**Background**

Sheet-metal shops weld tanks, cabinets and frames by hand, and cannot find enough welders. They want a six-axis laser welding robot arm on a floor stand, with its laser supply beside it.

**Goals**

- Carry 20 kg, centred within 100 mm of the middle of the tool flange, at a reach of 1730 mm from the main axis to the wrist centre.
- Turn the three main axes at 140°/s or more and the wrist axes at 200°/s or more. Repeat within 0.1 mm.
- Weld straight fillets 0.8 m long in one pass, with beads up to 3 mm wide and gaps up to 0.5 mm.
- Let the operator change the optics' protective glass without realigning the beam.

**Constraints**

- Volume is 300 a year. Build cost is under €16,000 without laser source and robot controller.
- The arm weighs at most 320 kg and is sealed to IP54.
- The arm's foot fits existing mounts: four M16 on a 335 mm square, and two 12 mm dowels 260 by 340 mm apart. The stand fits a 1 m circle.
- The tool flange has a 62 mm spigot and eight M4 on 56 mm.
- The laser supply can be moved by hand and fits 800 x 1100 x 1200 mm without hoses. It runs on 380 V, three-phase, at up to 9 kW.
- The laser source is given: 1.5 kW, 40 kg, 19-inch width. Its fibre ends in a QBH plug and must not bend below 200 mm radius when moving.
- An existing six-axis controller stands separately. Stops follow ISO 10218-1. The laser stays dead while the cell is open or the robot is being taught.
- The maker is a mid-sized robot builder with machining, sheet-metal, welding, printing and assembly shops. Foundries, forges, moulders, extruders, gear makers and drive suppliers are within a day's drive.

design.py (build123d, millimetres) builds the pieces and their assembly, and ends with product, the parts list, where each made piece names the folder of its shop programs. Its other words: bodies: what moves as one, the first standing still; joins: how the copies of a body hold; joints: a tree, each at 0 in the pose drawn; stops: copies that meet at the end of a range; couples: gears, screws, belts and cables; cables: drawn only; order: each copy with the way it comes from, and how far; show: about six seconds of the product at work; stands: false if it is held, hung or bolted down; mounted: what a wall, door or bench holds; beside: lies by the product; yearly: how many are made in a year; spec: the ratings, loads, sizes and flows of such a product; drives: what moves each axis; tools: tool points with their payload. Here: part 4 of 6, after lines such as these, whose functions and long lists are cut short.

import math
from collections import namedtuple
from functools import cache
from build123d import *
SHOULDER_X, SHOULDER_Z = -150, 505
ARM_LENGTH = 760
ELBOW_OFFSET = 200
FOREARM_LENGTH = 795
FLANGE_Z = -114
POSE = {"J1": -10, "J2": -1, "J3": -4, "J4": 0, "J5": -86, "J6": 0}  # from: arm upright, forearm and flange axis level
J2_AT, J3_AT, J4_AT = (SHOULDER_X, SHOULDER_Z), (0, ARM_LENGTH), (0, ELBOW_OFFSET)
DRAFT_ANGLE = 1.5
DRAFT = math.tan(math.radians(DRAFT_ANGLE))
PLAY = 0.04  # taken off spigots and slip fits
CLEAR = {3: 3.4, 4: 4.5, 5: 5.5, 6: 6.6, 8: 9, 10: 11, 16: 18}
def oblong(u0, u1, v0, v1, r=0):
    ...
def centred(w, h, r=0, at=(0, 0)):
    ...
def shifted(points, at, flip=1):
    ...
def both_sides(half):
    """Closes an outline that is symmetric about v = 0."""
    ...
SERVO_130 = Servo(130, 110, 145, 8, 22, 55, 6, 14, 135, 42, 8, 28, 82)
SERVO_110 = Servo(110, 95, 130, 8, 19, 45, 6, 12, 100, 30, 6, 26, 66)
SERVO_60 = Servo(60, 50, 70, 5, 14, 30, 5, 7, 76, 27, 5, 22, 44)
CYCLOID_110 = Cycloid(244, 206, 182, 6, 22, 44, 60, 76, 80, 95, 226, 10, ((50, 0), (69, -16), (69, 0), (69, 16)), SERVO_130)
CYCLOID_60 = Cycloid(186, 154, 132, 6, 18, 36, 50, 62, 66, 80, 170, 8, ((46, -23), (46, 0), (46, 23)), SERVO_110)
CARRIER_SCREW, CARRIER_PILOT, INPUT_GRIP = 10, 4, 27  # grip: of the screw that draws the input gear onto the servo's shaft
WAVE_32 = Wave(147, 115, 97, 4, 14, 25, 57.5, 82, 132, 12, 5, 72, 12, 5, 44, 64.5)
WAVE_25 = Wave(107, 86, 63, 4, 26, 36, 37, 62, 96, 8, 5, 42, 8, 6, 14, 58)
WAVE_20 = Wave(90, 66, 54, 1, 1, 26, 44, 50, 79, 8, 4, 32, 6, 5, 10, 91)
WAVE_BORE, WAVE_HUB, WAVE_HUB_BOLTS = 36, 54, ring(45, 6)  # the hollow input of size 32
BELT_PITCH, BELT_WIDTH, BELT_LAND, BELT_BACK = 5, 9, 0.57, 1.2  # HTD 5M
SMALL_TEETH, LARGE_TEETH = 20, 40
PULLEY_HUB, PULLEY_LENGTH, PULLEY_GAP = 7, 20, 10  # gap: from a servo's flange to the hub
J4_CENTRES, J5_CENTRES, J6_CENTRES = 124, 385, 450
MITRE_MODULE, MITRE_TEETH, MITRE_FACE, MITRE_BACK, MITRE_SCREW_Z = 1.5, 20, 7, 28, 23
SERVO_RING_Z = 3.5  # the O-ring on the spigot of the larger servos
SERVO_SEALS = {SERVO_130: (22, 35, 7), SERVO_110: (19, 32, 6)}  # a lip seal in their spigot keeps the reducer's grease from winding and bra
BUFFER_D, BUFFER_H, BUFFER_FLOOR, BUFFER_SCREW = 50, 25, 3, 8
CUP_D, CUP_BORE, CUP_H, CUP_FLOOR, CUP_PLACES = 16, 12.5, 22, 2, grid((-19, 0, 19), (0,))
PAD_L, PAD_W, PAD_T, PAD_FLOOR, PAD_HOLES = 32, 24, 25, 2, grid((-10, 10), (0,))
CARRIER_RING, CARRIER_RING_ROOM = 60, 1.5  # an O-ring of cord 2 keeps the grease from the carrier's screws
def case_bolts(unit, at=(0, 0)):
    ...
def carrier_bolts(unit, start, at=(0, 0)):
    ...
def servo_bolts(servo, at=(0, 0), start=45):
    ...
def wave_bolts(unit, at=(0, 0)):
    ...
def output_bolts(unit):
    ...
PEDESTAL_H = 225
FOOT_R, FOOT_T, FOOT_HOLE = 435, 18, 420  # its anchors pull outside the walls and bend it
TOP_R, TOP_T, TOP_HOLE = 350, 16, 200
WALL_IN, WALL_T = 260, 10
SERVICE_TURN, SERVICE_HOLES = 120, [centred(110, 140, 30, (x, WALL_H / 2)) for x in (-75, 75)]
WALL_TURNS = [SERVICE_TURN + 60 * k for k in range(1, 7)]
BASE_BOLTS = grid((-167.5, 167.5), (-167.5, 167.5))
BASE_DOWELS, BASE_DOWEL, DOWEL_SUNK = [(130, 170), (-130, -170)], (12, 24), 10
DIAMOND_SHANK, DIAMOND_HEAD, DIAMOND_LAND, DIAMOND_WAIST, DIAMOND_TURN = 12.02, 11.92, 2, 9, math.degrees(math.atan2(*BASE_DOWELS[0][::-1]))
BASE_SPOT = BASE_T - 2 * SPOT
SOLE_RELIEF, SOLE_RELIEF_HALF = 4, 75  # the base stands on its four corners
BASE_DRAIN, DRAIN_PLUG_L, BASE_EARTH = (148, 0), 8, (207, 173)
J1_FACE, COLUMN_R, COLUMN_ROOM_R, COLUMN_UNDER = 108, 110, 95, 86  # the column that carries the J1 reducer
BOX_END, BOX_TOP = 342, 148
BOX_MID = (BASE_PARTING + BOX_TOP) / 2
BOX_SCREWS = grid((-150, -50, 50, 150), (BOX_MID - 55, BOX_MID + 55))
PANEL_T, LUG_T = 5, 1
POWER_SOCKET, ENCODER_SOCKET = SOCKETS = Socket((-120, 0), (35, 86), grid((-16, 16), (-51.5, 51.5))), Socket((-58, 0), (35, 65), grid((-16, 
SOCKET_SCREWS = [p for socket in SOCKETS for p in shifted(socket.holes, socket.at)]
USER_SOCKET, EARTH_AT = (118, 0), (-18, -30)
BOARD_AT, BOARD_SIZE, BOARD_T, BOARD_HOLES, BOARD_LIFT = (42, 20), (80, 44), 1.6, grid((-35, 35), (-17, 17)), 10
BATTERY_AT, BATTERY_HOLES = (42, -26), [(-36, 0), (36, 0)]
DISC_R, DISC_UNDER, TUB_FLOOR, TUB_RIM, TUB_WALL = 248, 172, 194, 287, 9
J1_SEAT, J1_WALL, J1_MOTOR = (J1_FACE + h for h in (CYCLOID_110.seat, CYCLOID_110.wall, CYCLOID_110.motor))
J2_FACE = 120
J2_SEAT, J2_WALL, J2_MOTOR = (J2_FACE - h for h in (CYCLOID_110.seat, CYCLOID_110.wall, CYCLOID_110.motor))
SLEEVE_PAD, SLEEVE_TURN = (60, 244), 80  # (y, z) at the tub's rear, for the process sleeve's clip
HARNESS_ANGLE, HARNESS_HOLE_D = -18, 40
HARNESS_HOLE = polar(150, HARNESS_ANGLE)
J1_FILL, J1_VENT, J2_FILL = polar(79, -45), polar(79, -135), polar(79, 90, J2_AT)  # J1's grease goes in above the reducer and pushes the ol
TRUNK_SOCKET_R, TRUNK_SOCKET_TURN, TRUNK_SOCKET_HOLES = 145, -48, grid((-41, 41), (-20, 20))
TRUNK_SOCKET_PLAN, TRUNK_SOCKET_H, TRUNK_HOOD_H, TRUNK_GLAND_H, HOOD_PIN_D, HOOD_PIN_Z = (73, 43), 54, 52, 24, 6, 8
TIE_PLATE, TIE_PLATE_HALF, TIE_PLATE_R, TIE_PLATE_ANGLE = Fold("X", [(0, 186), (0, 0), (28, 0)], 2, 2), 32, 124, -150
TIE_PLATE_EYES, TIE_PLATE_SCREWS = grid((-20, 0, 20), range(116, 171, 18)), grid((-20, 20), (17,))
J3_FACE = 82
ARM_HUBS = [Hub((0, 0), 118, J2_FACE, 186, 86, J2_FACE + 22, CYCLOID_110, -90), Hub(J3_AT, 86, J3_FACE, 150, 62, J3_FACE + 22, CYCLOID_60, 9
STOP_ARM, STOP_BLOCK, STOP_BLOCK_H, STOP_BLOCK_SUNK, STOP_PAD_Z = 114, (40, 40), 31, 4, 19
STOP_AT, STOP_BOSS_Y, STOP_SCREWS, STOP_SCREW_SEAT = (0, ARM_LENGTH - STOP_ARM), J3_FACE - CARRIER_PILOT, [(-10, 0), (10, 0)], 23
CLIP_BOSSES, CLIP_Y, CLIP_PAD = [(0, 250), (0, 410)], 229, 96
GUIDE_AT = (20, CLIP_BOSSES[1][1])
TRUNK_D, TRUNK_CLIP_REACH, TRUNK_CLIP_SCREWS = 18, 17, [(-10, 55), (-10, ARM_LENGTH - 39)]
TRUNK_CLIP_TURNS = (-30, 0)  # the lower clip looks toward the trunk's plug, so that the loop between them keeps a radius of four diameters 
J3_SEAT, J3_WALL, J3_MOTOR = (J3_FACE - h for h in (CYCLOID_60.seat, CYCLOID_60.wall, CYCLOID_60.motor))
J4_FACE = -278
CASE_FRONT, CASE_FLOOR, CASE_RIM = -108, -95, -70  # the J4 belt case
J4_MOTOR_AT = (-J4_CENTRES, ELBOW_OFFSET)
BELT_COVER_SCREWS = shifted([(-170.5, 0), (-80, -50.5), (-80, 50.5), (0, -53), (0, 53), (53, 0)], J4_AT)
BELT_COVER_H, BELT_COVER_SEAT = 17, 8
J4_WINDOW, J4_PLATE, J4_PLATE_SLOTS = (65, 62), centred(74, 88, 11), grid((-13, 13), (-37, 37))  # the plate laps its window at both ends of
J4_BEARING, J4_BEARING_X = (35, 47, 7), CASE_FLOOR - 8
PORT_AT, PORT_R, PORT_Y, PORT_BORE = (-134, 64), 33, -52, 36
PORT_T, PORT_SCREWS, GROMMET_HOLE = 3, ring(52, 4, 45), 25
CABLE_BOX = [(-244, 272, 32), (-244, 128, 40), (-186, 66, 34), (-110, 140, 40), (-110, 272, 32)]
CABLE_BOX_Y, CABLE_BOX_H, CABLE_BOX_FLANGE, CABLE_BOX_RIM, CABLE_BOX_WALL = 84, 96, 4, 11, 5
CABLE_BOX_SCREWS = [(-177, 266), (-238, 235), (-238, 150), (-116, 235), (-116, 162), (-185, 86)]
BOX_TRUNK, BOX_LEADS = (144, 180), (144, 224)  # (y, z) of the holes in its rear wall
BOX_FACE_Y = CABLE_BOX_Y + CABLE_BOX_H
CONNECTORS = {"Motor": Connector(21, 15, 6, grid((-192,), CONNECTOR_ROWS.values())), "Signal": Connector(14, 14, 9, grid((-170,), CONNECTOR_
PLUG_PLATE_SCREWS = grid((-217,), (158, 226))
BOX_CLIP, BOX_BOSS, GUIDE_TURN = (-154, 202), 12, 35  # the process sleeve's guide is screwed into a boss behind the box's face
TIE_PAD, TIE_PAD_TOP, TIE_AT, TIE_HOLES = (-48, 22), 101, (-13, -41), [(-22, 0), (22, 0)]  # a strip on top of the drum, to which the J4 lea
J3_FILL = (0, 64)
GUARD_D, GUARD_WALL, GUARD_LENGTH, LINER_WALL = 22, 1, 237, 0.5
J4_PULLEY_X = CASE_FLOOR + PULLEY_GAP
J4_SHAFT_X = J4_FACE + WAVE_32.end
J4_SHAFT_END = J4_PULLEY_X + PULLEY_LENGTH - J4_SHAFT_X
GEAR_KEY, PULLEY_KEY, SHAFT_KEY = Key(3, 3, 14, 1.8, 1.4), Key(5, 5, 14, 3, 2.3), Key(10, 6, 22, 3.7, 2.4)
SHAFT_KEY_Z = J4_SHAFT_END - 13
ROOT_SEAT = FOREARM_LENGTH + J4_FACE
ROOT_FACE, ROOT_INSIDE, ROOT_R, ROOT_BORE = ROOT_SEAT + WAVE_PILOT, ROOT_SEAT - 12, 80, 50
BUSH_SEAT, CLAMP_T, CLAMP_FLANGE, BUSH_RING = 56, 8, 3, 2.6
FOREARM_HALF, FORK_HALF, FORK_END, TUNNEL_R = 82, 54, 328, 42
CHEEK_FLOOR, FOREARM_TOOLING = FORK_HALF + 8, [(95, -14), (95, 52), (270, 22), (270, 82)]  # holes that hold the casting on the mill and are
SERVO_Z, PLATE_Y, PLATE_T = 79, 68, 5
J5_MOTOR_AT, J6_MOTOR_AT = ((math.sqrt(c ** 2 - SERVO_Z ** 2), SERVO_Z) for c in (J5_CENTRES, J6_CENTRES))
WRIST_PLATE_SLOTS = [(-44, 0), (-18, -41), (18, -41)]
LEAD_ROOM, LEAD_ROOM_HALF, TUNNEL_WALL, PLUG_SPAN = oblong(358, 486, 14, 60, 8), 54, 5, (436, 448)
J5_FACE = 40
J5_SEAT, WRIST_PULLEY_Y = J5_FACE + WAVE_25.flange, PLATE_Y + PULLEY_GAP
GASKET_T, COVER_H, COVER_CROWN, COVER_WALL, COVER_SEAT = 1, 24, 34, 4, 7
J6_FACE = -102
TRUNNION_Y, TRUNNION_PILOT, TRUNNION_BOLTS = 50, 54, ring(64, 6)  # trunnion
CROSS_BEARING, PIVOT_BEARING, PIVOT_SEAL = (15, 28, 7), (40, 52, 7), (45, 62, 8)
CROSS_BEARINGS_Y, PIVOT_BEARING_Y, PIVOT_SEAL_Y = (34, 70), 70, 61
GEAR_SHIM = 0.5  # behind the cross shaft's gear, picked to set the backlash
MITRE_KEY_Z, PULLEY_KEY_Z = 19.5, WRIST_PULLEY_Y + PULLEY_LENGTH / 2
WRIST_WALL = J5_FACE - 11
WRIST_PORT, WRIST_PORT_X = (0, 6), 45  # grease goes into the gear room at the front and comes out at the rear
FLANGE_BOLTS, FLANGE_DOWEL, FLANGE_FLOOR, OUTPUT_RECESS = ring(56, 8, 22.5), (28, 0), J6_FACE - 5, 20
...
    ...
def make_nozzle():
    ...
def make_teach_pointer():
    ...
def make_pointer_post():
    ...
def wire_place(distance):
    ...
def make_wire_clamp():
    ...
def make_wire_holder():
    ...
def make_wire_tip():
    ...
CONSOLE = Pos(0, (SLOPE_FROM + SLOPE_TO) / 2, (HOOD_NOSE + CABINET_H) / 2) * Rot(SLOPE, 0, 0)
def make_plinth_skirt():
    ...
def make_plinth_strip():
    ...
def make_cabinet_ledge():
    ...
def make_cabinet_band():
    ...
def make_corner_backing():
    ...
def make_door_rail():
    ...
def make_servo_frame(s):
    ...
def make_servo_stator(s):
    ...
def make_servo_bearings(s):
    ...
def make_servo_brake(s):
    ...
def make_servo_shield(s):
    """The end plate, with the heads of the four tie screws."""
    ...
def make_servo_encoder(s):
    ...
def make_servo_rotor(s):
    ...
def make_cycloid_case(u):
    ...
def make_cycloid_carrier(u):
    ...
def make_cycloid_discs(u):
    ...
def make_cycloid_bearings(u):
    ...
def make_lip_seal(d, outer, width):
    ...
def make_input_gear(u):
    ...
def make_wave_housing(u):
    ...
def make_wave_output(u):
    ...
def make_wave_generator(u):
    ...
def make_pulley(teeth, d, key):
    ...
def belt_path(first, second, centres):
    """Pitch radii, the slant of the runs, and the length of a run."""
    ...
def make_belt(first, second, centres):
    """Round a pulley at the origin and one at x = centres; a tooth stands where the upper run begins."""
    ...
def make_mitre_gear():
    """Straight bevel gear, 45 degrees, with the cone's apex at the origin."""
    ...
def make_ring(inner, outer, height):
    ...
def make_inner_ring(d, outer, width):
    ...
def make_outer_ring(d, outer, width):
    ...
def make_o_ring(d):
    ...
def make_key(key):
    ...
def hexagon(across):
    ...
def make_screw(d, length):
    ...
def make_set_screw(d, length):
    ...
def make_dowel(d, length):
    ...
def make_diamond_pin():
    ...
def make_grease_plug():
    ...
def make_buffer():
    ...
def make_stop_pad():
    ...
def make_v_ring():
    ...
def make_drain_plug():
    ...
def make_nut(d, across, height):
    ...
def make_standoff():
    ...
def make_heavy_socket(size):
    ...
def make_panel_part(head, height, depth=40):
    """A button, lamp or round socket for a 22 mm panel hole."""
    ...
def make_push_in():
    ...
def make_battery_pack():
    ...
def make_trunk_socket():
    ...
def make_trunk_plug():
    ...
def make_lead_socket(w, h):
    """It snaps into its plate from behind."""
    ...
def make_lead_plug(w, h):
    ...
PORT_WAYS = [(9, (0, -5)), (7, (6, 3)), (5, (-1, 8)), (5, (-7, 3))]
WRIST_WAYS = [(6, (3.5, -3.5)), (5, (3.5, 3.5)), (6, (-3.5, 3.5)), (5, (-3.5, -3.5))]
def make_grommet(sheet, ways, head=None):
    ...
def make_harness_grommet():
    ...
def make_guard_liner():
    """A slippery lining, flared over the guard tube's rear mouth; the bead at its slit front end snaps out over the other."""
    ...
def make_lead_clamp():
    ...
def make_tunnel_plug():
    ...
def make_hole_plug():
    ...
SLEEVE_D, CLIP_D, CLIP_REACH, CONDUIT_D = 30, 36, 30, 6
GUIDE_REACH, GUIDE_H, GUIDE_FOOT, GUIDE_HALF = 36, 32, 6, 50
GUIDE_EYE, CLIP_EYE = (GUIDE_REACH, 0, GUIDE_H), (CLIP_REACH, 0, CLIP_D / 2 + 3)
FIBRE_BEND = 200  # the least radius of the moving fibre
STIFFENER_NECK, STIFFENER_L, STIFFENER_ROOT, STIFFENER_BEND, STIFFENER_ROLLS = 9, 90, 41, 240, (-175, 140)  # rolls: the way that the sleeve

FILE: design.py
CUFF_D, CUFF_WALL, CUFF_SPAN = 50, 1, (128, STAY_CLIP[0] + 8)


@cache
def make_p_clip(d, reach):
    with BuildPart() as clip:
        prism("Y", -8, 8, oblong(-8, reach, 0, 2))
        rod("Y", d + 5, -8, 8, [(reach, d / 2 + 3)])
        bore("Y", d, -8, 8, [(reach, d / 2 + 3)])
        bore("Z", CLEAR[6], 0, 2)
    return clip.part


@cache
def make_hose_guide():
    """The sleeve slides through its bore, which flares each way at the fibre's least radius"""
    r, flare = SLEEVE_D / 2 + 2, GUIDE_HALF ** 2 / (2 * FIBRE_BEND)
    with BuildPart() as guide:
        spin("Y", [(r + flare - 0.5, -GUIDE_HALF), (r - flare, 0, FIBRE_BEND), (r + flare - 0.5, GUIDE_HALF), (r + 9, GUIDE_HALF), (r + 9, -GUIDE_HALF)], (GUIDE_REACH, GUIDE_H))
        prism("Y", -10, 10, [(-10, 0), (GUIDE_REACH + 8, 0), (GUIDE_REACH + 8, 12), (16, 12), (10, GUIDE_FOOT), (-10, GUIDE_FOOT)])
        bore("Z", CLEAR[6], 0, GUIDE_FOOT)
    return guide.part


def make_sleeve_cuff():
    """The process sleeve's end, which widens from the head's clip over the fibre's plug and receiver."""
    neck = SLEEVE_D / 2 + 0.4  # squeezed in the stiffener
    outside = [(CUFF_D / 2, CUFF_SPAN[0]), (CUFF_D / 2, CUFF_SPAN[1] - 50), (neck, CUFF_SPAN[1] - 22), (neck, CUFF_SPAN[1])]
    with BuildPart() as cuff:
        spin("X", outside + shifted(outside, (-CUFF_WALL, 0))[::-1])
    return cuff.part


def on_stiffener(length):
    """The place that far along a stiffener from its clip: it leaves along y and bows toward x."""
    s, turn = math.copysign(1, length), math.degrees((abs(length) - STIFFENER_NECK) / STIFFENER_BEND)
    return Pos(STIFFENER_BEND, s * STIFFENER_NECK) * Rot(0, 0, -s * turn) * Pos(-STIFFENER_BEND, 0)


@cache
def make_stiffener(ends):
    """A tapered rubber boot, gripped at its neck, that spreads the sleeve's bend at a clip"""
    with BuildPart() as boot:
        spin("Y", oblong(SLEEVE_D / 2, CLIP_D / 2, -STIFFENER_NECK, STIFFENER_NECK))
        for s in ends:
            places = [(on_stiffener(s * (STIFFENER_NECK + k * STIFFENER_L / 3)) * facing("+Y", 0), STIFFENER_ROOT - k * (STIFFENER_ROOT - SLEEVE_D - 2) / 3) for k in range(4)]
            loft([Face(Wire.make_circle(d / 2, Plane(place))) for place, d in places])
            loft([Face(Wire.make_circle(SLEEVE_D / 2 + 0.1, Plane(place))) for place, _ in places], mode=Mode.SUBTRACT)
    return boot.part


def make_pull_drive():
    """A gear motor with two grooved rolls in a case; the wire runs along x, and a collet at each end grips its conduit."""
    with BuildPart() as drive:
        add(drafted("Z", 0, (PULL_DRIVE[2],), centred(*PULL_DRIVE[:2], 8), 4))
        rod("X", 14, -PULL_NOSE, PULL_NOSE, [(0, PULL_WIRE_Z)])
        rod("X", 10, 6 - PULL_NOSE, 0, [(0, PULL_LEAD_Z)])
        rod("Z", 16, PULL_DRIVE[2], PULL_DRIVE[2] + 8)  # sets the rolls' pressure
        bore("X", 2, -PULL_NOSE, PULL_NOSE, [(0, PULL_WIRE_Z)])
        for s in (1, -1):
            bore("X", CONDUIT_D, s * (PULL_NOSE - 10), s * PULL_NOSE, [(0, PULL_WIRE_Z)])
        bore("Z", 4, 0, 9, PULL_DRIVE_HOLES)
    return drive.part


@cache
def make_lens(focal):
    """Plano-convex, with its crown toward the parallel beam."""
    (radius, crown), clear = lens_crown(focal), LENS_CLEAR / 2
    with BuildPart() as lens:
        with BuildSketch(Plane.XZ):
            with BuildLine():
                Polyline((0, crown), (0, 0), ((LENS_D - PLAY) / 2, 0), ((LENS_D - PLAY) / 2, LENS_T), (clear, LENS_T))
                RadiusArc((0, crown), (clear, LENS_T), radius)
            make_face()
        revolve(axis=Axis.Z)
    return lens.part


def make_window():
    with BuildPart() as window:
        rod("Z", LENS_D, 0, WINDOW_T)
    return window.part


def make_scanner():
    """Swing motor with the mirror that turns the beam down. It swings about the nozzle's axis, so the spot moves across the wire and the seam, 2.5 a degree."""
    with BuildPart() as scanner:
        rod("Z", SCANNER_D - PLAY, SCANNER_UNDER, MIRROR_TOP)
        prism("Z", MIRROR_TOP, MIRROR_TOP + SCANNER_FLANGE, centred(22, 36, 5))
        bore("Z", CLEAR[3], MIRROR_TOP, MIRROR_TOP + SCANNER_FLANGE, SCANNER_SCREWS)
        rod("Z", 3, 2.2, SCANNER_UNDER)
        with BuildSketch(Plane.XY.rotated((0, -45 - INLET_TILT / 2, 0))):
            Ellipse(8.5, 5.5)
        extrude(amount=1.5)
    return scanner.part


def make_fibre_receiver():
    pilot = (RECEIVER_PILOT - PLAY / 2) / 2
    with BuildPart() as receiver:
        spin("Z", [(6, -14), (10, -14), (10, -3), (pilot, -3), (pilot, 0), (13, 0), (13, 12), (11.5, 12), (11.5, 16), (13.5, 16), (13.5, 32), (12, 32), (12, RECEIVER_L), (6, RECEIVER_L)])
    return receiver.part


def make_fibre_plug():
    """The fibre's rigid end, from the receiver's mouth; water comes in above from the rear and leaves below toward the front."""
    nose, r = FIBRE_END - BRACKET_BACK - RECEIVER_L, 6 - PLAY / 4
    with BuildPart() as plug:
        spin("Z", [(0, nose), (r, nose), (r, 0), (11, 0), (11, PLUG_L - 12), (5, PLUG_L), (0, PLUG_L)])
        for s in (1, -1):
            rod("Y", 7, 0, s * PLUG_PORT, [(0, 20)])
            rod("Z", 9, 20 - 5 * s, 20 + 14 * s, [(0, s * PLUG_PORT)])
            bore("Z", 6, 20 + 6 * s, 20 + 14 * s, [(0, s * PLUG_PORT)])
    return plug.part


WHEEL_R, WHEEL_TRAIL = 32.5, 18


@cache
def make_castor_fork():
    """The body between the twin wheels, with its hood, swivel and stem."""
    axle = (WHEEL_TRAIL, WHEEL_R)
    with BuildPart() as fork:
        spin("Y", oblong(WHEEL_R + 1, WHEEL_R + 3.5, -17, 17, 1), axle)
        prism("Y", -17, 17, oblong(-40, 70, -10, WHEEL_R), Mode.SUBTRACT)
        rod("Y", 2 * WHEEL_R - 5, -6, 6, [axle])
        prism("Y", -6, 6, oblong(-15, WHEEL_TRAIL + 5, WHEEL_R, 2 * WHEEL_R + 2))
        spin("Z", [(0, 2 * WHEEL_R + 1), (17, 2 * WHEEL_R + 1), (17, CASTOR_H - 6, 4), (0, CASTOR_H - 6)])
        prism("Z", CASTOR_H - 6, CASTOR_H, hexagon(22))
        rod("Z", 12, CASTOR_H, CASTOR_H + 18)
        bore("Y", 10.1, -6, 6, [axle])
    return fork.part


@cache
def make_castor_wheel():
    """Both wheels on their axle, each dished round its hub."""
    half = [(5, 6.5), (WHEEL_R, 6.5, 2), (WHEEL_R, 25, 7), (22, 25), (20, 22), (11, 22), (9, 27, 2), (0, 27)]
    with BuildPart() as wheel:
        spin("Y", both_sides(half), (WHEEL_TRAIL, WHEEL_R))
    return wheel.part


def make_cased_unit(unit):
    """Chiller, laser source, weld control or wire feeder: a case with two foot rails and a grille."""
    with BuildPart() as case:
        prism("Z", 0, unit.h, centred(unit.w, unit.d, 5, unit.at))
        prism("Z", 0, 3, centred(unit.w + 50, unit.d - 20, 5, unit.at))
        bore("Z", CLEAR[5], 0, 3, feet(unit))
        with BuildSketch(Plane.XZ.offset(unit.d / 2 - unit.at[1])):
            with Locations((unit.at[0], unit.h / 2)):
                with GridLocations(1, 20, 1, unit.h // 25):
                    SlotOverall(unit.w - 80, 8)
        extrude(amount=-4, mode=Mode.SUBTRACT)
    return case.part


def make_touch_screen():
    with BuildPart() as screen:
        prism("Z", 0, 12, centred(*SCREEN_SIZE, 6))
        prism("Z", -28, 0, centred(SCREEN_CUT[0] - 1, SCREEN_CUT[1] - 1, 3))
        prism("Z", 10, 12, centred(SCREEN_SIZE[0] - 36, SCREEN_SIZE[1] - 36, 1), Mode.SUBTRACT)
        bore("Z", 4, 0, 9, SCREEN_SCREWS)
    return screen.part


def make_door_catch():
    with BuildPart() as catch:
        prism("Z", 0, 3, centred(*CATCH_SIZE, 3))
        prism("Z", 3, 14, centred(27, CATCH_SIZE[1]))
        for x, _ in CATCH_HOLES:  # slots, to set it against the shut door
            prism("Z", 0, 3, slot((x, -1.25), (x, 1.25), 3.5), Mode.SUBTRACT)
    return catch.part


def make_door_switch():
    with BuildPart() as switch:
        prism("Z", 0, 3, centred(*CATCH_SIZE, 3))
        prism("Z", 0, DOOR_SWITCH_SIZE[2], centred(*DOOR_SWITCH_SIZE[:2], 2))
        bore("Z", CLEAR[3], 0, 3, CATCH_HOLES)
    return switch.part


def make_main_switch():
    side, depth = SWITCH_BODY
    with BuildPart() as switch:
        prism("Z", 0, depth, centred(side, side, 4))
        prism("Z", 0, 16, centred(SWITCH_SHAFT + 0.1, SWITCH_SHAFT + 0.1), Mode.SUBTRACT)
        bore("Z", 4, 0, 12, SWITCH_SCREWS)
    return switch.part


def make_switch_handle():
    side, thick = SWITCH_PLATE
    with BuildPart() as handle:
        prism("Z", 0, thick, centred(side, side, 3))
        rod("Z", 38, thick, thick + 8)
        prism("X", -5, 5, oblong(-22, 22, thick + 1, thick + 26, 4))
        prism("Z", -16, 0, centred(SWITCH_SHAFT, SWITCH_SHAFT))  # the square shaft that turns the switch through the panel
        bore("X", 8, -5, 5, [(12, thick + 17)])  # for a padlock
        bore("Z", CLEAR[4], 0, thick, SWITCH_SCREWS)
    return handle.part


def make_mains_box():
    plan, depth = centred(*MAINS_BOX[:2], 6, MAINS_BOX_AT), MAINS_BOX[2]
    with BuildPart() as box:
        prism("Z", 0, depth, plan)
        prism("Z", 0, depth - MAINS_BOX_WALL, plan, Mode.SUBTRACT, MAINS_BOX_WALL)
        rod("Z", 12, 0, depth, MAINS_BOX_SCREWS)
        bore("Z", 4, 0, 11, MAINS_BOX_SCREWS)
        for d, place in ((12, MAIN_SWITCH), (4, MAINS_EARTH_WAY)):  # glands
            rod("Z", d + 10, depth, depth + 8, [place])
            bore("Z", d, 0, depth + 8, [place])
    return box.part


PIVOT_SHOULDER, CLINCH_SHANK = 8, 0.9

@cache
def make_pivot_screw():
    with BuildPart() as screw:
        rod("Z", 5, -8, 0)
        rod("Z", 6, 0, PIVOT_SHOULDER)
        rod("Z", 10, PIVOT_SHOULDER, PIVOT_SHOULDER + 4.5)
        prism("Z", PIVOT_SHOULDER + 2, PIVOT_SHOULDER + 4.5, hexagon(3), Mode.SUBTRACT)
    return screw.part


@cache
def make_clinch_nut(d, body, height, hole):
    with BuildPart() as nut:
        sleeve(d, body, 0, height)
        sleeve(d, hole, -CLINCH_SHANK, 0)
    return nut.part


STUD_FLANGE, LUG_MOUTH = 1, (21.8, 0, 3.4)


@cache
def make_earth_stud():
    with BuildPart() as stud:
        rod("Z", 6.5, 0, STUD_FLANGE)
        rod("Z", 5, STUD_FLANGE, 12)
    return stud.part


@cache
def make_ring_terminal():
    with BuildPart() as terminal:
        rod("Z", 9.5, 0, LUG_T)
        prism("Z", 0, LUG_T, oblong(0, 10, -2.3, 2.3))
        rod("X", 6.7, 8.3, LUG_MOUTH[0], [LUG_MOUTH[1:]])
        bore("Z", 5.3, 0, LUG_T)
    return terminal.part


# ================================================================ where the links and units stand
PEDESTAL = Rot(0, 0, -POSE["J1"])
BASE = PEDESTAL * Pos(0, 0, PEDESTAL_H)
TURRET = BASE * Rot(0, 0, POSE["J1"])
ARM = TURRET * Pos(SHOULDER_X, 0, SHOULDER_Z) * Rot(0, POSE["J2"], 0)
ELBOW = ARM * Pos(0, 0, ARM_LENGTH) * Rot(0, POSE["J3"], 0)
FOREARM = ELBOW * Pos(-FOREARM_LENGTH, 0, ELBOW_OFFSET) * Rot(POSE["J4"], 0, 0)
WRIST = FOREARM * Rot(0, POSE["J5"] + 90, 0)
TOOL = WRIST * Rot(0, 0, POSE["J6"])
CABINET = Pos(*CABINET_AT) * Rot(0, 0, CABINET_TURN)
PANEL = BASE * facing("+X", BOX_END, (0, BOX_MID))
DESK = CABINET * CONSOLE
REAR = CABINET * facing("-Y", SKIN - FRONT_Y)
OUTLET = CABINET * facing("+X", SIDE_X - SKIN, OUTLET_AT)


def spun(angle):
    return Rot(0, 0, angle)


def heads(frame, side, level, points):
    return [frame * facing(side, level, p) for p in points]


def j4_phases():
    """The angles at which the two J4 pulleys take the belt's teeth."""
    _, r2, slant, run = belt_path(LARGE_TEETH, SMALL_TEETH, J4_CENTRES)
    top = 90 - math.degrees(slant)
    return top + 360 / LARGE_TEETH, top - math.degrees(-run % BELT_PITCH / r2)


J5_SLANT, J6_SLANT = (math.degrees(math.atan2(z, x)) for x, z in (J5_MOTOR_AT, J6_MOTOR_AT))
MITRE_PHASE = J6_SLANT + POSE["J5"] + 90 - 180 / MITRE_TEETH
SERVO = {1: TURRET * facing("-Z", J1_MOTOR) * spun(-45), 2: TURRET * facing("+Y", J2_MOTOR, J2_AT), 3: ELBOW * facing("+Y", J3_MOTOR) * spun(90),
         4: ELBOW * facing("+X", CASE_FLOOR, J4_MOTOR_AT) * spun(-90), 5: FOREARM * facing("+Y", PLATE_Y, J5_MOTOR_AT) * spun(90), 6: FOREARM * facing("-Y", -PLATE_Y, J6_MOTOR_AT) * spun(-90)}
ROTOR = SERVO | {4: SERVO[4] * spun(90 + j4_phases()[1]), 5: SERVO[5] * spun(-J5_SLANT), 6: SERVO[6] * spun(J6_SLANT)}
CASE = {1: TURRET * Pos(0, 0, J1_FACE), 2: TURRET * facing("-Y", J2_FACE, J2_AT), 3: ELBOW * facing("-Y", J3_FACE),
        4: ELBOW * facing("+X", J4_FACE, J4_AT), 5: FOREARM * facing("+Y", J5_FACE), 6: WRIST * Pos(0, 0, J6_FACE)}
OUTPUT = {1: BASE * Pos(0, 0, J1_FACE) * spun(180), **{k: ARM * facing("-Y", h.face, h.at) * spun(h.start) for k, h in zip((2, 3), ARM_HUBS)},
          4: FOREARM * facing("+X", ROOT_SEAT), 5: WRIST * facing("+Y", J5_FACE), 6: TOOL * Pos(0, 0, J6_FACE)}
CYCLOID = {1: CYCLOID_110, 2: CYCLOID_110, 3: CYCLOID_60}
J4_DRIVE = ELBOW * facing("+X", J4_SHAFT_X, J4_AT) * spun(j4_phases()[0])
PIVOT, CROSS = WRIST * facing("-Y", 0), FOREARM * facing("-Y", 0) * spun(J6_SLANT)
CHEEK = FOREARM * facing("-Y", 0)
MITRES = [CROSS, WRIST * facing("-Z", 0) * spun(-MITRE_PHASE)]
SMALL_PULLEYS = [*(ROTOR[k] * Pos(0, 0, PULLEY_GAP) for k in (4, 5, 6)), FOREARM * facing("+Y", WRIST_PULLEY_Y) * spun(-J5_SLANT), CROSS * Pos(0, 0, WRIST_PULLEY_Y)]
LARGE_PULLEY = J4_DRIVE * Pos(0, 0, J4_SHAFT_END - PULLEY_LENGTH)
WRIST_PLATES = [FOREARM * Pos(x, 0, z) * spun(turn) * facing("-Y", PLATE_Y + PLATE_T) for (x, z), turn in ((J5_MOTOR_AT, 0), (J6_MOTOR_AT, 180))]
J4_PLATE_AT = ELBOW * facing("+X", CASE_FLOOR, J4_MOTOR_AT)
PORT = ELBOW * facing("-Y", PORT_Y, PORT_AT)
BOX_GROMMETS = [ELBOW * facing("+X", CABLE_BOX[-1][0] - CABLE_BOX_RIM - CABLE_BOX_WALL - DRAFT * (y - CABLE_BOX_Y), (y, z)) * Rot(0, DRAFT_ANGLE, 0) for y, z in (BOX_TRUNK, BOX_LEADS)]
HARNESS_GROMMET = TURRET * Pos(*HARNESS_HOLE, TUB_FLOOR) * spun(HARNESS_ANGLE)
TRUNK_SOCKET = TURRET * spun(TRUNK_SOCKET_TURN) * Pos(0, TRUNK_SOCKET_R, TUB_FLOOR)
TRUNK_PLUG = TRUNK_SOCKET * Pos(0, 0, TRUNK_SOCKET_H)
LEAD_SOCKETS = {kind: heads(ELBOW, "+Y", CABLE_BOX_Y, size.places) for kind, size in CONNECTORS.items()}
BUFFERS = [TURRET * seat for seat in BUFFER_SEATS]
STOP = ARM * facing("-Y", STOP_BOSS_Y + STOP_BLOCK_SUNK, STOP_AT)
CUPS = [heads(BASE * flank, "+Z", 0, CUP_PLACES) for flank in RIB_FLANKS]
J3_PADS = [STOP * spun(turn) * facing("+X", STOP_BLOCK[0] / 2, (0, STOP_PAD_Z)) for turn in (0, 180)]
TIES = [TURRET * spun(TIE_PLATE_ANGLE - 90) * Pos(0, TIE_PLATE_R, TUB_FLOOR), ELBOW * TIE_SEAT]
HEAD = TOOL * Pos(BEAM_X, 0, BEAM_Z)
INLET = HEAD * Rot(0, -INLET_TILT, 0)
FIBRE_PLUG = INLET * facing("+X", BRACKET_BACK + RECEIVER_L)
CLIPS = [TURRET * SLEEVE_SEAT * spun(SLEEVE_TURN), INLET * facing("-Y", BRACKET_HALF - STAY_SPACER, STAY_CLIP) * spun(90)]
STIFFENERS = [clip * Pos(*CLIP_EYE) * Rot(0, roll, 0) for clip, roll in zip(CLIPS, STIFFENER_ROLLS)]
PULL = INLET * facing("+Y", BRACKET_HALF + STAY_T, PULL_DRIVE_AT) * spun(-PULL_DRIVE_TILT)
GUIDES = [ARM * facing("+Y", CLIP_Y, GUIDE_AT), ELBOW * facing("+Y", BOX_FACE_Y, BOX_CLIP) * spun(GUIDE_TURN)]
TRUNK_CLIPS = [ARM * facing("+Y", h.floor, p) * spun(turn) for h, p, turn in zip(ARM_HUBS, TRUNK_CLIP_SCREWS, TRUNK_CLIP_TURNS)]
GUARD = ELBOW * facing("-X", CASE_RIM + BELT_COVER_H + 6, J4_AT)
LEAD_CLAMP = FOREARM * facing("+X", ROOT_INSIDE) * spun(90)
COLLIMATOR = INLET * facing("-X", BRACKET_FRONT)
HOLDER = TOOL * Pos(BEAM_X, 0, HOLDER_Z)
LENS_BLOCK = HOLDER * Pos(0, 0, HOLDER_H)
LENS_TOPS = [COLLIMATOR * Pos(0, 0, COLLIMATOR_H), LENS_BLOCK * Pos(0, 0, LENS_BLOCK_H)]
HEAD_JOINTS = [COLLIMATOR, LENS_TOPS[0], LENS_BLOCK, LENS_TOPS[1]]
TOOL_DOWELS = [(*EXTENSION_DOWEL, ADAPTER_Z), (*EXTENSION_DOWEL, TOOL_PLATE_TOP), *((*p, TOOL_PLATE_UNDER) for p in BRACKET_DOWELS)]
FITTINGS = [*(HEAD * facing("+Y", MIRROR_Y[1], p) for p in WATER_PORTS), HOLDER * facing("+Y", HEAD_SIDE / 2, GAS_AT), TOOL * wire_place(WIRE_REACH + 10 + WIRE_HEAD)]
CLAMP_SCREWS = [*(TOOL * facing("-Y", -d / 2 - 6, p) for p, d in zip(WIRE_SET_SCREWS, (NOZZLE_TUBE_D, WIRE_HOLDER_D))), HOLDER * facing("+Y", NOZZLE_TUBE_D / 2 + 6, FOCUS_SCREW)]
GREASE_PLUGS = [BASE * facing("-Z", COLUMN_UNDER), TURRET * Pos(*J1_FILL, J1_MOTOR), TURRET * facing("-Y", J2_MOTOR, J2_FILL),
                *(ARM * facing("+Y", h.floor, h.at) for h in ARM_HUBS), ELBOW * facing("-Y", J3_MOTOR, J3_FILL), TURRET * Pos(*J1_VENT, J1_MOTOR),
                WRIST * facing("-X", -WRIST_PORT_X, WRIST_PORT), WRIST * facing("+X", WRIST_PORT_X, WRIST_PORT)]
DECK_TOP, DECK_UNDER = BODY_UNDER + DECK_T, BODY_TOP - DECK_T
DOOR_PIVOTS = [CABINET * facing("+Z", DECK_TOP, DOOR_PIVOT), CABINET * facing("-Z", DECK_UNDER, DOOR_PIVOT)]
DOOR_SHIMS = [(0, 0), (0, 1), (1, 1)]  # pivot and height; their number sets the door in its welded frame and leaves it 1 of play
STUDS = [REAR * Pos(*REAR_STUD, SKIN) * spun(-90), CABINET * facing("+Y", FRONT_Y + DECK_T, DOOR_STUD) * spun(90)]
LUGS = [PANEL * facing("-Z", 0, EARTH_AT) * spun(-90), *(CABINET * Pos(*p, SHELF_Z) * spun(math.copysign(90, p[1])) for p in SHELF_EARTHS), *(at * Pos(0, 0, STUD_FLANGE) for at in STUDS)]
COVER_Y = FOREARM_HALF + 0.8 * GASKET_T  # the gasket is squeezed by a fifth


# Class 12.9 socket screws by joint: size, length, the seats of their heads. On arm and head they and the set screws go in with
# thread locker (but for the drawer's four), which also seals the threads that run through into a grease room, a belt room or the water.
SCREWS = {
    "base": (16, 40, heads(BASE, "+Z", BASE_SPOT + 3, BASE_BOLTS)),
    "connector plate": (5, 12, heads(BASE, "+X", BOX_END + PANEL_T, BOX_SCREWS)),
    "sockets": (4, 8, heads(PANEL, "+Z", PANEL_T + 4, SOCKET_SCREWS)),
    "earth": (5, 6, heads(PANEL, "-Z", -LUG_T, [EARTH_AT])),
    "board": (3, 6, heads(PANEL, "-Z", -BOARD_LIFT - BOARD_T, shifted(BOARD_HOLES, BOARD_AT))),
    "battery": (3, 8, heads(PANEL, "-Z", -3, shifted(BATTERY_HOLES, BATTERY_AT))),
    **{f"J{k} case": (u.screw, 40 if k < 3 else 35, heads(CASE[k], "-Z", u.flange, case_bolts(u))) for k, u in CYCLOID.items()},
    **{f"J{k} output": (CARRIER_SCREW, 40 if k < 3 else 35, heads(OUTPUT[k], "-Z", -22, carrier_bolts(u, 0))) for k, u in CYCLOID.items()},
    **{f"J{k} servo": (8, 25, heads(SERVO[k], "-Z", -u.servo.flange, servo_bolts(u.servo))) for k, u in CYCLOID.items()},
    **{f"J{k} input": (6, 40, [ROTOR[k] * Pos(0, 0, u.servo.reach + INPUT_GRIP)]) for k, u in CYCLOID.items()},
    **{f"buffer {k}": (BUFFER_SCREW, 16, [at * Pos(0, 0, BUFFER_FLOOR)]) for k, at in enumerate(BUFFERS, 1)},
    **{f"cups {k}": (4, 8, [at * Pos(0, 0, CUP_FLOOR) for at in seats]) for k, seats in enumerate(CUPS, 1)},
    **{f"J3 pad {k}": (4, 8, heads(at, "+Z", PAD_FLOOR, PAD_HOLES)) for k, at in enumerate(J3_PADS, 1)},
    "stop block": (8, 35, heads(STOP, "+Z", STOP_SCREW_SEAT, STOP_SCREWS)),
    "tie plate": (5, 12, heads(TIES[0], "+Z", DECK_T, TIE_PLATE_SCREWS)),
    "tie strip": (4, 8, heads(TIES[1], "+Z", DECK_T, TIE_HOLES)),
    **{f"J{k} servo": (5, 12, heads(SERVO[k], "-Z", -SERVO_60.flange, servo_bolts(SERVO_60))) for k in (4, 5, 6)},
    "trunk socket": (5, 12, heads(TRUNK_SOCKET, "+Z", 4, TRUNK_SOCKET_HOLES)),
    "plug plate": (5, 10, heads(ELBOW, "+Y", CABLE_BOX_Y + DECK_T, PLUG_PLATE_SCREWS)),
    "arm clips": (6, 12, [at * Pos(0, 0, 2) for at in TRUNK_CLIPS]),
    "turret clip": (6, 12, [CLIPS[0] * Pos(0, 0, 2)]),
    "arm guide": (6, 16, [GUIDES[0] * Pos(0, 0, GUIDE_FOOT)]),
    "elbow guide": (6, 16, [GUIDES[1] * Pos(0, 0, GUIDE_FOOT)]),
    "port": (4, 10, heads(PORT, "+Z", PORT_T, PORT_SCREWS)),
    "cable box": (4, 12, heads(ELBOW, "+Y", CABLE_BOX_Y + CABLE_BOX_FLANGE, CABLE_BOX_SCREWS)),
    "J4 case": (5, 20, heads(CASE[4], "-Z", WAVE_32.flange, wave_bolts(WAVE_32))),
    "J4 hub": (4, 12, heads(J4_DRIVE, "+Z", 6, WAVE_HUB_BOLTS)),
    "J4 plate": (4, 12, heads(J4_PLATE_AT, "+Z", PLATE_T, J4_PLATE_SLOTS)),
    "belt cover": (4, 16, heads(ELBOW, "+X", CASE_RIM + BELT_COVER_SEAT, BELT_COVER_SCREWS)),
    "J4 output": (5, 20, heads(FOREARM, "-X", ROOT_INSIDE, output_bolts(WAVE_32))),
    "J5 case": (5, 20, heads(CASE[5], "+Z", WAVE_25.seat, wave_bolts(WAVE_25))),
    "pivot seat": (5, 20, heads(CHEEK, "+Z", 76, wave_bolts(WAVE_25))),
    **{f"J{k} plate": (4, 12, heads(at, "-Z", 0, WRIST_PLATE_SLOTS)) for k, at in zip((5, 6), WRIST_PLATES)},
    "right cover": (4, 16, heads(FOREARM, "+Y", COVER_Y + COVER_SEAT, COVER_SCREWS)),
    "left cover": (4, 16, heads(FOREARM, "-Y", -COVER_Y - COVER_SEAT, COVER_SCREWS)),
    "J5 output": (6, 20, heads(WRIST, "-Y", WRIST_WALL, output_bolts(WAVE_25))),
    "trunnion": (4, 12, heads(PIVOT, "+Z", 55, TRUNNION_BOLTS)),
    "J6 case": (4, 30, heads(CASE[6], "-Z", WAVE_20.flange + 4.5, wave_bolts(WAVE_20))),
    "J6 output": (5, 12, heads(TOOL, "-Z", FLANGE_FLOOR, output_bolts(WAVE_20))),
    "adapter": (4, 12, heads(TOOL, "-Z", ADAPTER_Z + 4.5, FLANGE_BOLTS)),
    "extension": (5, 20, heads(TOOL, "-Z", ADAPTER_Z - COLLAR_T, EXTENSION_BOLTS)),
    "tool plate": (5, 20, heads(TOOL, "+Z", TOOL_PLATE_TOP + COLLAR_T, EXTENSION_BOLTS)),
    "bracket": (6, 25, heads(TOOL, "+Z", TOOL_PLATE_TOP - 8, BRACKET_SCREWS)),
    "collimator": (4, 65, heads(INLET, "+X", BRACKET_BACK, HEAD_BOLTS)),
    "lens block": (4, 70, heads(HOLDER, "-Z", 0, HEAD_BOLTS)),
    "scanner": (3, 8, heads(HEAD, "+Z", MIRROR_TOP + SCANNER_FLANGE, SCANNER_SCREWS)),
    "mirror cover": (3, 6, heads(HEAD, "-Y", MIRROR_Y[0] - MIRROR_COVER_T, MIRROR_COVER_SCREWS)),
    "drawer": (3, 10, heads(LENS_BLOCK, "-X", DRAWER_FRONT, DRAWER_SCREWS)),
    "stay": (5, 16, heads(INLET, "+Y", BRACKET_HALF + STAY_T, STAY_SCREWS)),
    "stay clip": (6, 25, heads(INLET, "+Y", BRACKET_HALF + STAY_T, [STAY_CLIP])),
    "pull drive": (4, 12, heads(PULL, "-Z", -STAY_T, PULL_DRIVE_HOLES)),
    "chiller": (5, 10, heads(CABINET, "+Z", DECK_TOP + 3, feet(CHILLER))),
    "catch": (3, 8, heads(CABINET, "+Z", DECK_TOP + 3, CATCH_SCREWS)),
    "control and feeder": (5, 10, heads(CABINET, "+Z", SHELF_Z + 3, feet(CONTROL) + feet(FEEDER))),
    "laser": (5, 10, heads(CABINET, "+Z", SHELF_Z + 3, feet(LASER))),
    "cabinet earth": (5, 10, heads(CABINET, "+Z", SHELF_Z + LUG_T, SHELF_EARTHS)),
    "rear panel": (5, 10, heads(REAR, "-Z", 0, REAR_SCREWS)),
    "main switch": (4, 16, heads(REAR, "-Z", -SWITCH_PLATE[1], shifted(SWITCH_SCREWS, MAIN_SWITCH))),
    "mains box": (4, 10, heads(REAR, "-Z", 0, MAINS_BOX_SCREWS)),
    "outlet": (3, 6, heads(OUTLET, "+Z", SKIN, OUTLET_SCREWS)),
    "screen": (4, 10, heads(DESK, "-Z", -SKIN, shifted(SCREEN_SCREWS, SCREEN_AT))),
}
CLINCH_NUTS = {"lower deck": heads(CABINET, "-Z", BODY_UNDER, [DOOR_PIVOT, *feet(CHILLER)]), "upper deck": heads(CABINET, "+Z", BODY_TOP, [DOOR_PIVOT]),
               "shelf": heads(CABINET, "-Z", SHELF_Z - FLOOR_T, SHELF_NUTS),
               "left panel": heads(REAR, "+Z", 2 * SKIN, REAR_SCREWS[:3]), "right panel": heads(REAR, "+Z", 2 * SKIN, REAR_SCREWS[3:])}


def screws(d, length):
    return [at * make_screw(d, length) for size, long, seats in SCREWS.values() if (size, long) == (d, length) for at in seats]


def connectors(kind, make):
    return [at * make(*CONNECTORS[kind][:2]) for at in LEAD_SOCKETS[kind]]


if __name__ == "__main__":
    wall, gusset, gasket, wrist_plate, collar, nozzle = make_pedestal_wall(), make_gusset(), make_cover_gasket(), make_wrist_servo_plate(), make_extension_collar(), make_nozzle()
    skirt, ledge, band, rail = make_plinth_skirt(), make_cabinet_ledge(), make_cabinet_band(), make_door_rail()
    strip, backing, cup, j3_pad = make_plinth_strip(), make_corner_backing(), make_crush_cup(), make_stop_pad()
    assembly = Compound(children=[
        PEDESTAL * make_pedestal_foot(),  # Pedestal foot-1
        *[PEDESTAL * spun(turn) * facing("-Y", -WALL_IN, (0, FOOT_T)) * wall for turn in WALL_TURNS[:-1]],  # Pedestal wall
        PEDESTAL * spun(SERVICE_TURN) * facing("-Y", -WALL_IN, (0, FOOT_T)) * make_service_wall(),  # Service wall-1
        *[PEDESTAL * spun(turn - 90) * facing("-Y", 0, (WALL_IN + WALL_T, FOOT_T)) * gusset for turn in WALL_TURNS],  # Gusset
        BASE * Pos(0, 0, -TOP_T) * make_pedestal_top(),  # Pedestal top-1
        BASE * Pos(*BASE_DOWELS[0], -DOWEL_SUNK) * make_dowel(*BASE_DOWEL),  # Base dowel-1
        BASE * Pos(*BASE_DOWELS[1], -DOWEL_SUNK) * spun(DIAMOND_TURN) * make_diamond_pin(),  # Diamond pin-1
        *[BASE * Pos(*p, BASE_SPOT) * make_ring(17, 30, 3) for p in BASE_BOLTS],  # Base washer
        BASE * make_base(),  # Base-1
        BASE * make_v_ring(),  # Drum seal-1
        BASE * facing("-Z", SOLE_RELIEF, BASE_DRAIN) * make_drain_plug(),  # Drain plug-1
        *[at * cup for seats in CUPS for at in seats],  # Crush cup
        PANEL * make_connector_plate(),  # Connector plate-1
        PANEL * Pos(*POWER_SOCKET.at, PANEL_T) * make_heavy_socket(POWER_SOCKET),  # Harness socket-1
        PANEL * Pos(*ENCODER_SOCKET.at, PANEL_T) * make_heavy_socket(ENCODER_SOCKET),  # Encoder socket-1
        *[at * make_panel_part(24, 18, 22) for at in (PANEL * Pos(*USER_SOCKET, PANEL_T), REAR * facing("-Z", 0, ROBOT_SOCKET))],  # User socket
        *[at * make_standoff() for at in heads(PANEL, "-Z", 0, shifted(BOARD_HOLES, BOARD_AT))],  # Standoff
        PANEL * facing("-Z", -BOARD_LIFT, BOARD_AT) * make_battery_board(),  # Battery board-1
        PANEL * facing("-Z", 0, BATTERY_AT) * make_battery_pack(),  # Battery pack-1
        TURRET * make_turret(),  # Turret-1
        ARM * make_lower_arm(),  # Lower arm-1
        STOP * make_stop_block(),  # Stop block-1
        *[at * j3_pad for at in J3_PADS],  # Elbow stop pad
        TIES[0] * make_tie_plate(),  # Tie plate-1
        TIES[1] * make_tie_strip(),  # Tie strip-1
        *[CASE[k] * make_cycloid_case(CYCLOID_110) for k in (1, 2)],  # Main reducer case
        *[OUTPUT[k] * make_cycloid_carrier(CYCLOID_110) for k in (1, 2)],  # Main reducer carrier
        *[OUTPUT[k] * make_cycloid_discs(CYCLOID_110) for k in (1, 2)],  # Main reducer discs
        *[CASE[k] * make_cycloid_bearings(CYCLOID_110) for k in (1, 2)],  # Main reducer bearings
        *[CASE[k] * Pos(0, 0, 7) * make_lip_seal(182, 194, 6) for k in (1, 2)],  # Main reducer seal
        *[ROTOR[k] * facing("-Z", CYCLOID_110.motor) * make_input_gear(CYCLOID_110) for k in (1, 2)],  # Main reducer input
        *[CASE[k] * Pos(0, 0, CYCLOID_110.seat + 5.3) * make_o_ring(202.4) for k in (1, 2)],  # Main reducer O-ring
        *[OUTPUT[k] * Pos(0, 0, -CARRIER_RING_ROOM / 2) * make_o_ring(CARRIER_RING) for k in CYCLOID],  # Carrier O-ring
        *[SERVO[k] * make_servo_frame(SERVO_130) for k in (1, 2)],  # Main servo frame
        *[SERVO[k] * make_servo_stator(SERVO_130) for k in (1, 2)],  # Main servo stator
        *[SERVO[k] * make_servo_bearings(SERVO_130) for k in (1, 2)],  # Main servo bearings
        *[SERVO[k] * make_servo_brake(SERVO_130) for k in (1, 2)],  # Main servo brake
        *[SERVO[k] * make_servo_shield(SERVO_130) for k in (1, 2)],  # Main servo shield
        *[SERVO[k] * make_servo_encoder(SERVO_130) for k in (1, 2)],  # Main servo encoder
        *[ROTOR[k] * make_servo_rotor(SERVO_130) for k in (1, 2)],  # Main servo rotor
        *[SERVO[k] * make_lip_seal(*SERVO_SEALS[SERVO_130]) for k in (1, 2)],  # Main servo seal
        *[SERVO[k] * Pos(0, 0, SERVO_RING_Z) * make_o_ring(106.4) for k in (1, 2)],  # Main servo O-ring

        ELBOW * make_elbow_housing(),  # Elbow housing-1
        CASE[3] * make_cycloid_case(CYCLOID_60),  # Elbow reducer case-1
        OUTPUT[3] * make_cycloid_carrier(CYCLOID_60),  # Elbow reducer carrier-1
        OUTPUT[3] * make_cycloid_discs(CYCLOID_60),  # Elbow reducer discs-1
        CASE[3] * make_cycloid_bearings(CYCLOID_60),  # Elbow reducer bearings-1
        CASE[3] * Pos(0, 0, 7) * make_lip_seal(132, 144, 6),  # Elbow reducer seal-1
        ROTOR[3] * facing("-Z", CYCLOID_60.motor) * make_input_gear(CYCLOID_60),  # Elbow reducer input-1
        CASE[3] * Pos(0, 0, CYCLOID_60.seat + 5.3) * make_o_ring(150.4),  # Elbow reducer O-ring-1
        SERVO[3] * make_servo_frame(SERVO_110),  # Elbow servo frame-1
        SERVO[3] * make_servo_stator(SERVO_110),  # Elbow servo stator-1
        SERVO[3] * make_servo_bearings(SERVO_110),  # Elbow servo bearings-1
        SERVO[3] * make_servo_brake(SERVO_110),  # Elbow servo brake-1
        SERVO[3] * make_servo_shield(SERVO_110),  # Elbow servo shield-1
        SERVO[3] * make_servo_encoder(SERVO_110),  # Elbow servo encoder-1
        ROTOR[3] * make_servo_rotor(SERVO_110),  # Elbow servo rotor-1
        SERVO[3] * make_lip_seal(*SERVO_SEALS[SERVO_110]),  # Elbow servo seal-1
        SERVO[3] * Pos(0, 0, SERVO_RING_Z) * make_o_ring(91.4),  # Elbow servo O-ring-1
        ELBOW * make_cable_box(),  # Cable box-1
        PORT * make_port_plate(),  # Port plate-1
        PORT * make_grommet(PORT_T, PORT_WAYS, centred(26, 42, 3)),  # Port grommet-1
        BOX_GROMMETS[0] * make_grommet(CABLE_BOX_WALL, [(TRUNK_D, (0, 0))]),  # Box grommet-1
        BOX_GROMMETS[1] * make_grommet(CABLE_BOX_WALL, WRIST_WAYS),  # Lead grommet-1
        CASE[4] * make_wave_housing(WAVE_32),  # J4 reducer housing-1
        OUTPUT[4] * make_wave_output(WAVE_32),  # J4 reducer flexspline-1
        J4_DRIVE * Pos(0, 0, -WAVE_32.end) * make_wave_generator(WAVE_32),  # J4 reducer wave generator-1
        J4_DRIVE * make_j4_drive_shaft(),  # J4 drive shaft-1
        J4_DRIVE * Pos(0, 0, J4_BEARING_X - J4_SHAFT_X) * make_inner_ring(*J4_BEARING),  # J4 bearing inner ring-1
        J4_DRIVE * Pos(0, 0, J4_BEARING_X - J4_SHAFT_X) * make_outer_ring(*J4_BEARING),  # J4 bearing outer ring-1
        LARGE_PULLEY * make_pulley(LARGE_TEETH, 35, SHAFT_KEY),  # Large pulley-1
        *[at * make_pulley(SMALL_TEETH, 14, PULLEY_KEY) for at in SMALL_PULLEYS],  # Small pulley
        ELBOW * facing("+X", J4_PULLEY_X, J4_AT) * spun(180) * make_belt(LARGE_TEETH, SMALL_TEETH, J4_CENTRES),  # J4 belt-1
        J4_PLATE_AT * make_j4_servo_plate(),  # J4 servo plate-1
        ELBOW * Pos(CASE_RIM, 0, 0) * make_belt_cover(),  # Belt cover-1
        GUARD * make_guard_tube(),  # Guard tube-1
        GUARD * make_guard_liner(),  # Guard liner-1
        LEAD_CLAMP * make_lead_clamp(),  # Lead clamp-1
        LEAD_CLAMP * Pos(0, 0, CLAMP_T) * make_guard_bush(),  # Guard bush-1
        LEAD_CLAMP * Pos(0, 0, CLAMP_T + BUSH_RING / 2) * make_o_ring(GUARD_D - 0.3),  # Guard O-ring-1
        *[SERVO[k] * make_servo_frame(SERVO_60) for k in (4, 5, 6)],  # Wrist servo frame
        *[SERVO[k] * make_servo_stator(SERVO_60) for k in (4, 5, 6)],  # Wrist servo stator
        *[SERVO[k] * make_servo_bearings(SERVO_60) for k in (4, 5, 6)],  # Wrist servo bearings
        *[SERVO[k] * make_servo_brake(SERVO_60) for k in (4, 5, 6)],  # Wrist servo brake
        *[SERVO[k] * make_servo_shield(SERVO_60) for k in (4, 5, 6)],  # Wrist servo shield
        *[SERVO[k] * make_servo_encoder(SERVO_60) for k in (4, 5, 6)],  # Wrist servo encoder
        *[ROTOR[k] * make_servo_rotor(SERVO_60) for k in (4, 5, 6)],  # Wrist servo rotor
        FOREARM * make_forearm(),  # Forearm-1
        FOREARM * facing("+X", PLUG_SPAN[0]) * make_tunnel_plug(),  # Tunnel plug-1
        *[at * make_hole_plug() for side, s in (("+Y", 1), ("-Y", -1)) for at in heads(FOREARM, side, s * CHEEK_FLOOR, FOREARM_TOOLING)],  # Hole plug
        FOREARM * Pos(0, COVER_Y, 0) * make_right_cover(),  # Right cover-1
        FOREARM * Pos(0, -COVER_Y, 0) * make_left_cover(),  # Left cover-1
        *[FOREARM * facing("-Y", y) * gasket for y in (FOREARM_HALF + GASKET_T, -FOREARM_HALF)],  # Cover gasket
        *[at * wrist_plate for at in WRIST_PLATES],  # Wrist servo plate
        SMALL_PULLEYS[3] * make_belt(SMALL_TEETH, SMALL_TEETH, J5_CENTRES),  # J5 belt-1
        SMALL_PULLEYS[4] * make_belt(SMALL_TEETH, SMALL_TEETH, J6_CENTRES),  # J6 belt-1
        CASE[5] * make_wave_housing(WAVE_25),  # J5 reducer housing-1
        OUTPUT[5] * make_wave_output(WAVE_25),  # J5 reducer flexspline-1
        CASE[5] * spun(-J5_SLANT) * make_wave_generator(WAVE_25),  # J5 reducer wave generator-1
        CHEEK * make_pivot_seat(),  # Pivot seat-1
        CHEEK * Pos(0, 0, PIVOT_BEARING_Y) * make_outer_ring(*PIVOT_BEARING),  # Pivot bearing outer ring-1
        PIVOT * Pos(0, 0, PIVOT_BEARING_Y) * make_inner_ring(*PIVOT_BEARING),  # Pivot bearing inner ring-1
        CHEEK * Pos(0, 0, PIVOT_SEAL_Y) * make_lip_seal(*PIVOT_SEAL),  # Pivot seal-1
        WRIST * make_wrist_body(),  # Wrist body-1
        PIVOT * make_trunnion(),  # Trunnion-1
        CROSS * make_cross_shaft(),  # Cross shaft-1
        *[CROSS * Pos(0, 0, y) * make_inner_ring(*CROSS_BEARING) for y in CROSS_BEARINGS_Y],  # Cross bearing inner ring
        *[PIVOT * Pos(0, 0, y) * make_outer_ring(*CROSS_BEARING) for y in CROSS_BEARINGS_Y],  # Cross bearing outer ring
        CROSS * Pos(0, 0, WRIST_PULLEY_Y - 1) * make_ring(15.1, 19, 1),  # Shim-1
        *[at * make_mitre_gear() for at in MITRES],  # Mitre gear
        CROSS * Pos(0, 0, MITRE_BACK) * make_ring(10.1, 16, GEAR_SHIM),  # Gear shim-1
        J4_DRIVE * Pos(17.5 - SHAFT_KEY.seat, 0, SHAFT_KEY_Z) * make_key(SHAFT_KEY),  # Shaft key-1
        CROSS * Pos(7 - PULLEY_KEY.seat, 0, PULLEY_KEY_Z) * make_key(PULLEY_KEY),  # Pulley key-1
        CROSS * Pos(5 - GEAR_KEY.seat, 0, MITRE_KEY_Z) * make_key(GEAR_KEY),  # Gear key-1
        *[at * make_set_screw(4, 6) for at in [*(p * facing("+Y", 13, (0, PULLEY_HUB / 2)) for p in SMALL_PULLEYS), LARGE_PULLEY * facing("+Y", 23.5, (0, PULLEY_HUB / 2)),
                                               *(p * facing("+Y", 11, (0, MITRE_SCREW_Z)) for p in MITRES)]],  # Hub set screw
        CASE[6] * make_wave_housing(WAVE_20),  # J6 reducer housing-1
        OUTPUT[6] * make_wave_output(WAVE_20),  # J6 reducer flexspline-1
        CASE[6] * spun(MITRE_PHASE) * make_wave_generator(WAVE_20),  # J6 reducer wave generator-1
        TOOL * make_tool_flange(),  # Tool flange-1
        TOOL * Pos(*FLANGE_DOWEL, FLANGE_Z - 8) * make_dowel(4, 14),  # Flange dowel-1
        TOOL * make_tool_adapter(),  # Tool adapter-1
        *[TOOL * at * collar for at in (facing("-Z", ADAPTER_Z), facing("+Z", TOOL_PLATE_TOP))],  # Extension collar
        TOOL * Pos(0, 0, TOOL_PLATE_TOP + TUBE_STOP) * make_extension_tube(),  # Extension tube-1
        TOOL * make_tool_plate(),  # Tool plate-1
        *[TOOL * Pos(x, y, z - TOOL_DOWEL_SUNK) * make_dowel(4, 2 * TOOL_DOWEL_SUNK) for x, y, z in TOOL_DOWELS],  # Tool dowel
        TOOL * Pos(*POINTER_AT, TOOL_PLATE_UNDER) * make_pointer_post(),  # Pointer post-1
        TOOL * Pos(*POINTER_AT, TOOL_PLATE_UNDER - POST_L) * make_teach_pointer(),  # Teach pointer-1
        HEAD * make_head_bracket(),  # Head bracket-1
        INLET * facing("+X", BRACKET_BACK) * make_fibre_receiver(),  # Fibre receiver-1
        FIBRE_PLUG * make_fibre_plug(),  # Fibre plug-1
        INLET * facing("-Y", BRACKET_HALF + STAY_T) * make_sleeve_stay(),  # Sleeve stay-1
        INLET * facing("-Y", BRACKET_HALF, STAY_CLIP) * make_ring(6.4, 14, STAY_SPACER),  # Stay spacer-1
        COLLIMATOR * make_collimator_block(),  # Collimator block-1
        HEAD * make_mirror_body(),  # Mirror body-1
        HEAD * facing("-Y", MIRROR_Y[0]) * make_mirror_cover(),  # Mirror cover-1
        HEAD * Pos(WATER_X, WATER_Y, MIRROR_TOP) * make_set_screw(8, 8),  # Water plug-1
        HEAD * make_scanner(),  # Scanner-1
        *[at * Pos(*p, -HEAD_DOWEL[1] / 2) * make_dowel(*HEAD_DOWEL) for at in HEAD_JOINTS for p in HEAD_DOWELS],  # Head dowel
        LENS_BLOCK * make_window_drawer(),  # Window drawer-1
        LENS_BLOCK * make_lens_block(),  # Lens block-1
        LENS_TOPS[0] * Pos(0, 0, -LENS_T - LENS_RING) * make_lens(COLLIMATING_F),  # Collimating lens-1
        LENS_TOPS[1] * Pos(0, 0, -LENS_T - LENS_RING) * make_lens(FOCUSING_F),  # Focusing lens-1
        LENS_BLOCK * Pos(0, 0, WINDOW_Z) * make_window(),  # Cover glass-1
        *[at * Pos(0, 0, -LENS_RING / 2) * make_o_ring(16) for at in (*LENS_TOPS, LENS_BLOCK * Pos(0, 0, DRAWER_H))],  # Lens O-ring
        HOLDER * make_nozzle_holder(),  # Nozzle holder-1
        HOLDER * make_nozzle_tube(),  # Nozzle tube-1
        *[at * nozzle for at in (HOLDER * Pos(0, 0, -NOZZLE_TUBE_L), TOOL * Pos(*SPARE_AT, TOOL_PLATE_UNDER))],  # Nozzle
        TOOL * make_wire_clamp(),  # Wire clamp-1
        *[at * make_set_screw(4, 6) for at in CLAMP_SCREWS],  # Clamp set screw
        TOOL * wire_place(WIRE_REACH + 10) * make_wire_holder(),  # Wire holder-1
        TOOL * wire_place(14) * make_wire_tip(),  # Wire tip-1
        *[at * make_push_in() for at in FITTINGS],  # Hose fitting
        *[at * make_grease_plug() for at in GREASE_PLUGS],  # Grease plug
        *[at * make_buffer() for at in BUFFERS],  # Stop buffer
        TRUNK_SOCKET * make_trunk_socket(),  # Trunk socket-1
        TRUNK_PLUG * make_trunk_plug(),  # Trunk plug-1
        ELBOW * facing("-Y", CABLE_BOX_Y + DECK_T) * make_plug_plate(),  # Plug plate-1
        *connectors("Motor", make_lead_socket),  # Motor socket
        *connectors("Motor", make_lead_plug),  # Motor plug
        *connectors("Signal", make_lead_socket),  # Signal socket
        *connectors("Signal", make_lead_plug),  # Signal plug
        *connectors("Spare", make_lead_socket),  # Spare socket
        *connectors("Spare", make_lead_plug),  # Spare plug
        *[at * make_p_clip(CLIP_D, CLIP_REACH) for at in CLIPS],  # Hose clip
        *[at * make_p_clip(TRUNK_D, TRUNK_CLIP_REACH) for at in TRUNK_CLIPS],  # Trunk clip
        HARNESS_GROMMET * make_harness_grommet(),  # Harness grommet-1
        CLIPS[1] * Pos(0, 0, 2) * make_nut(6, 10, 5.2),  # Clip nut-1
        *[at * make_hose_guide() for at in GUIDES],  # Hose guide
        STIFFENERS[0] * make_stiffener((1, -1)),  # Turret stiffener-1
        STIFFENERS[1] * make_stiffener((-1,)),  # Head stiffener-1
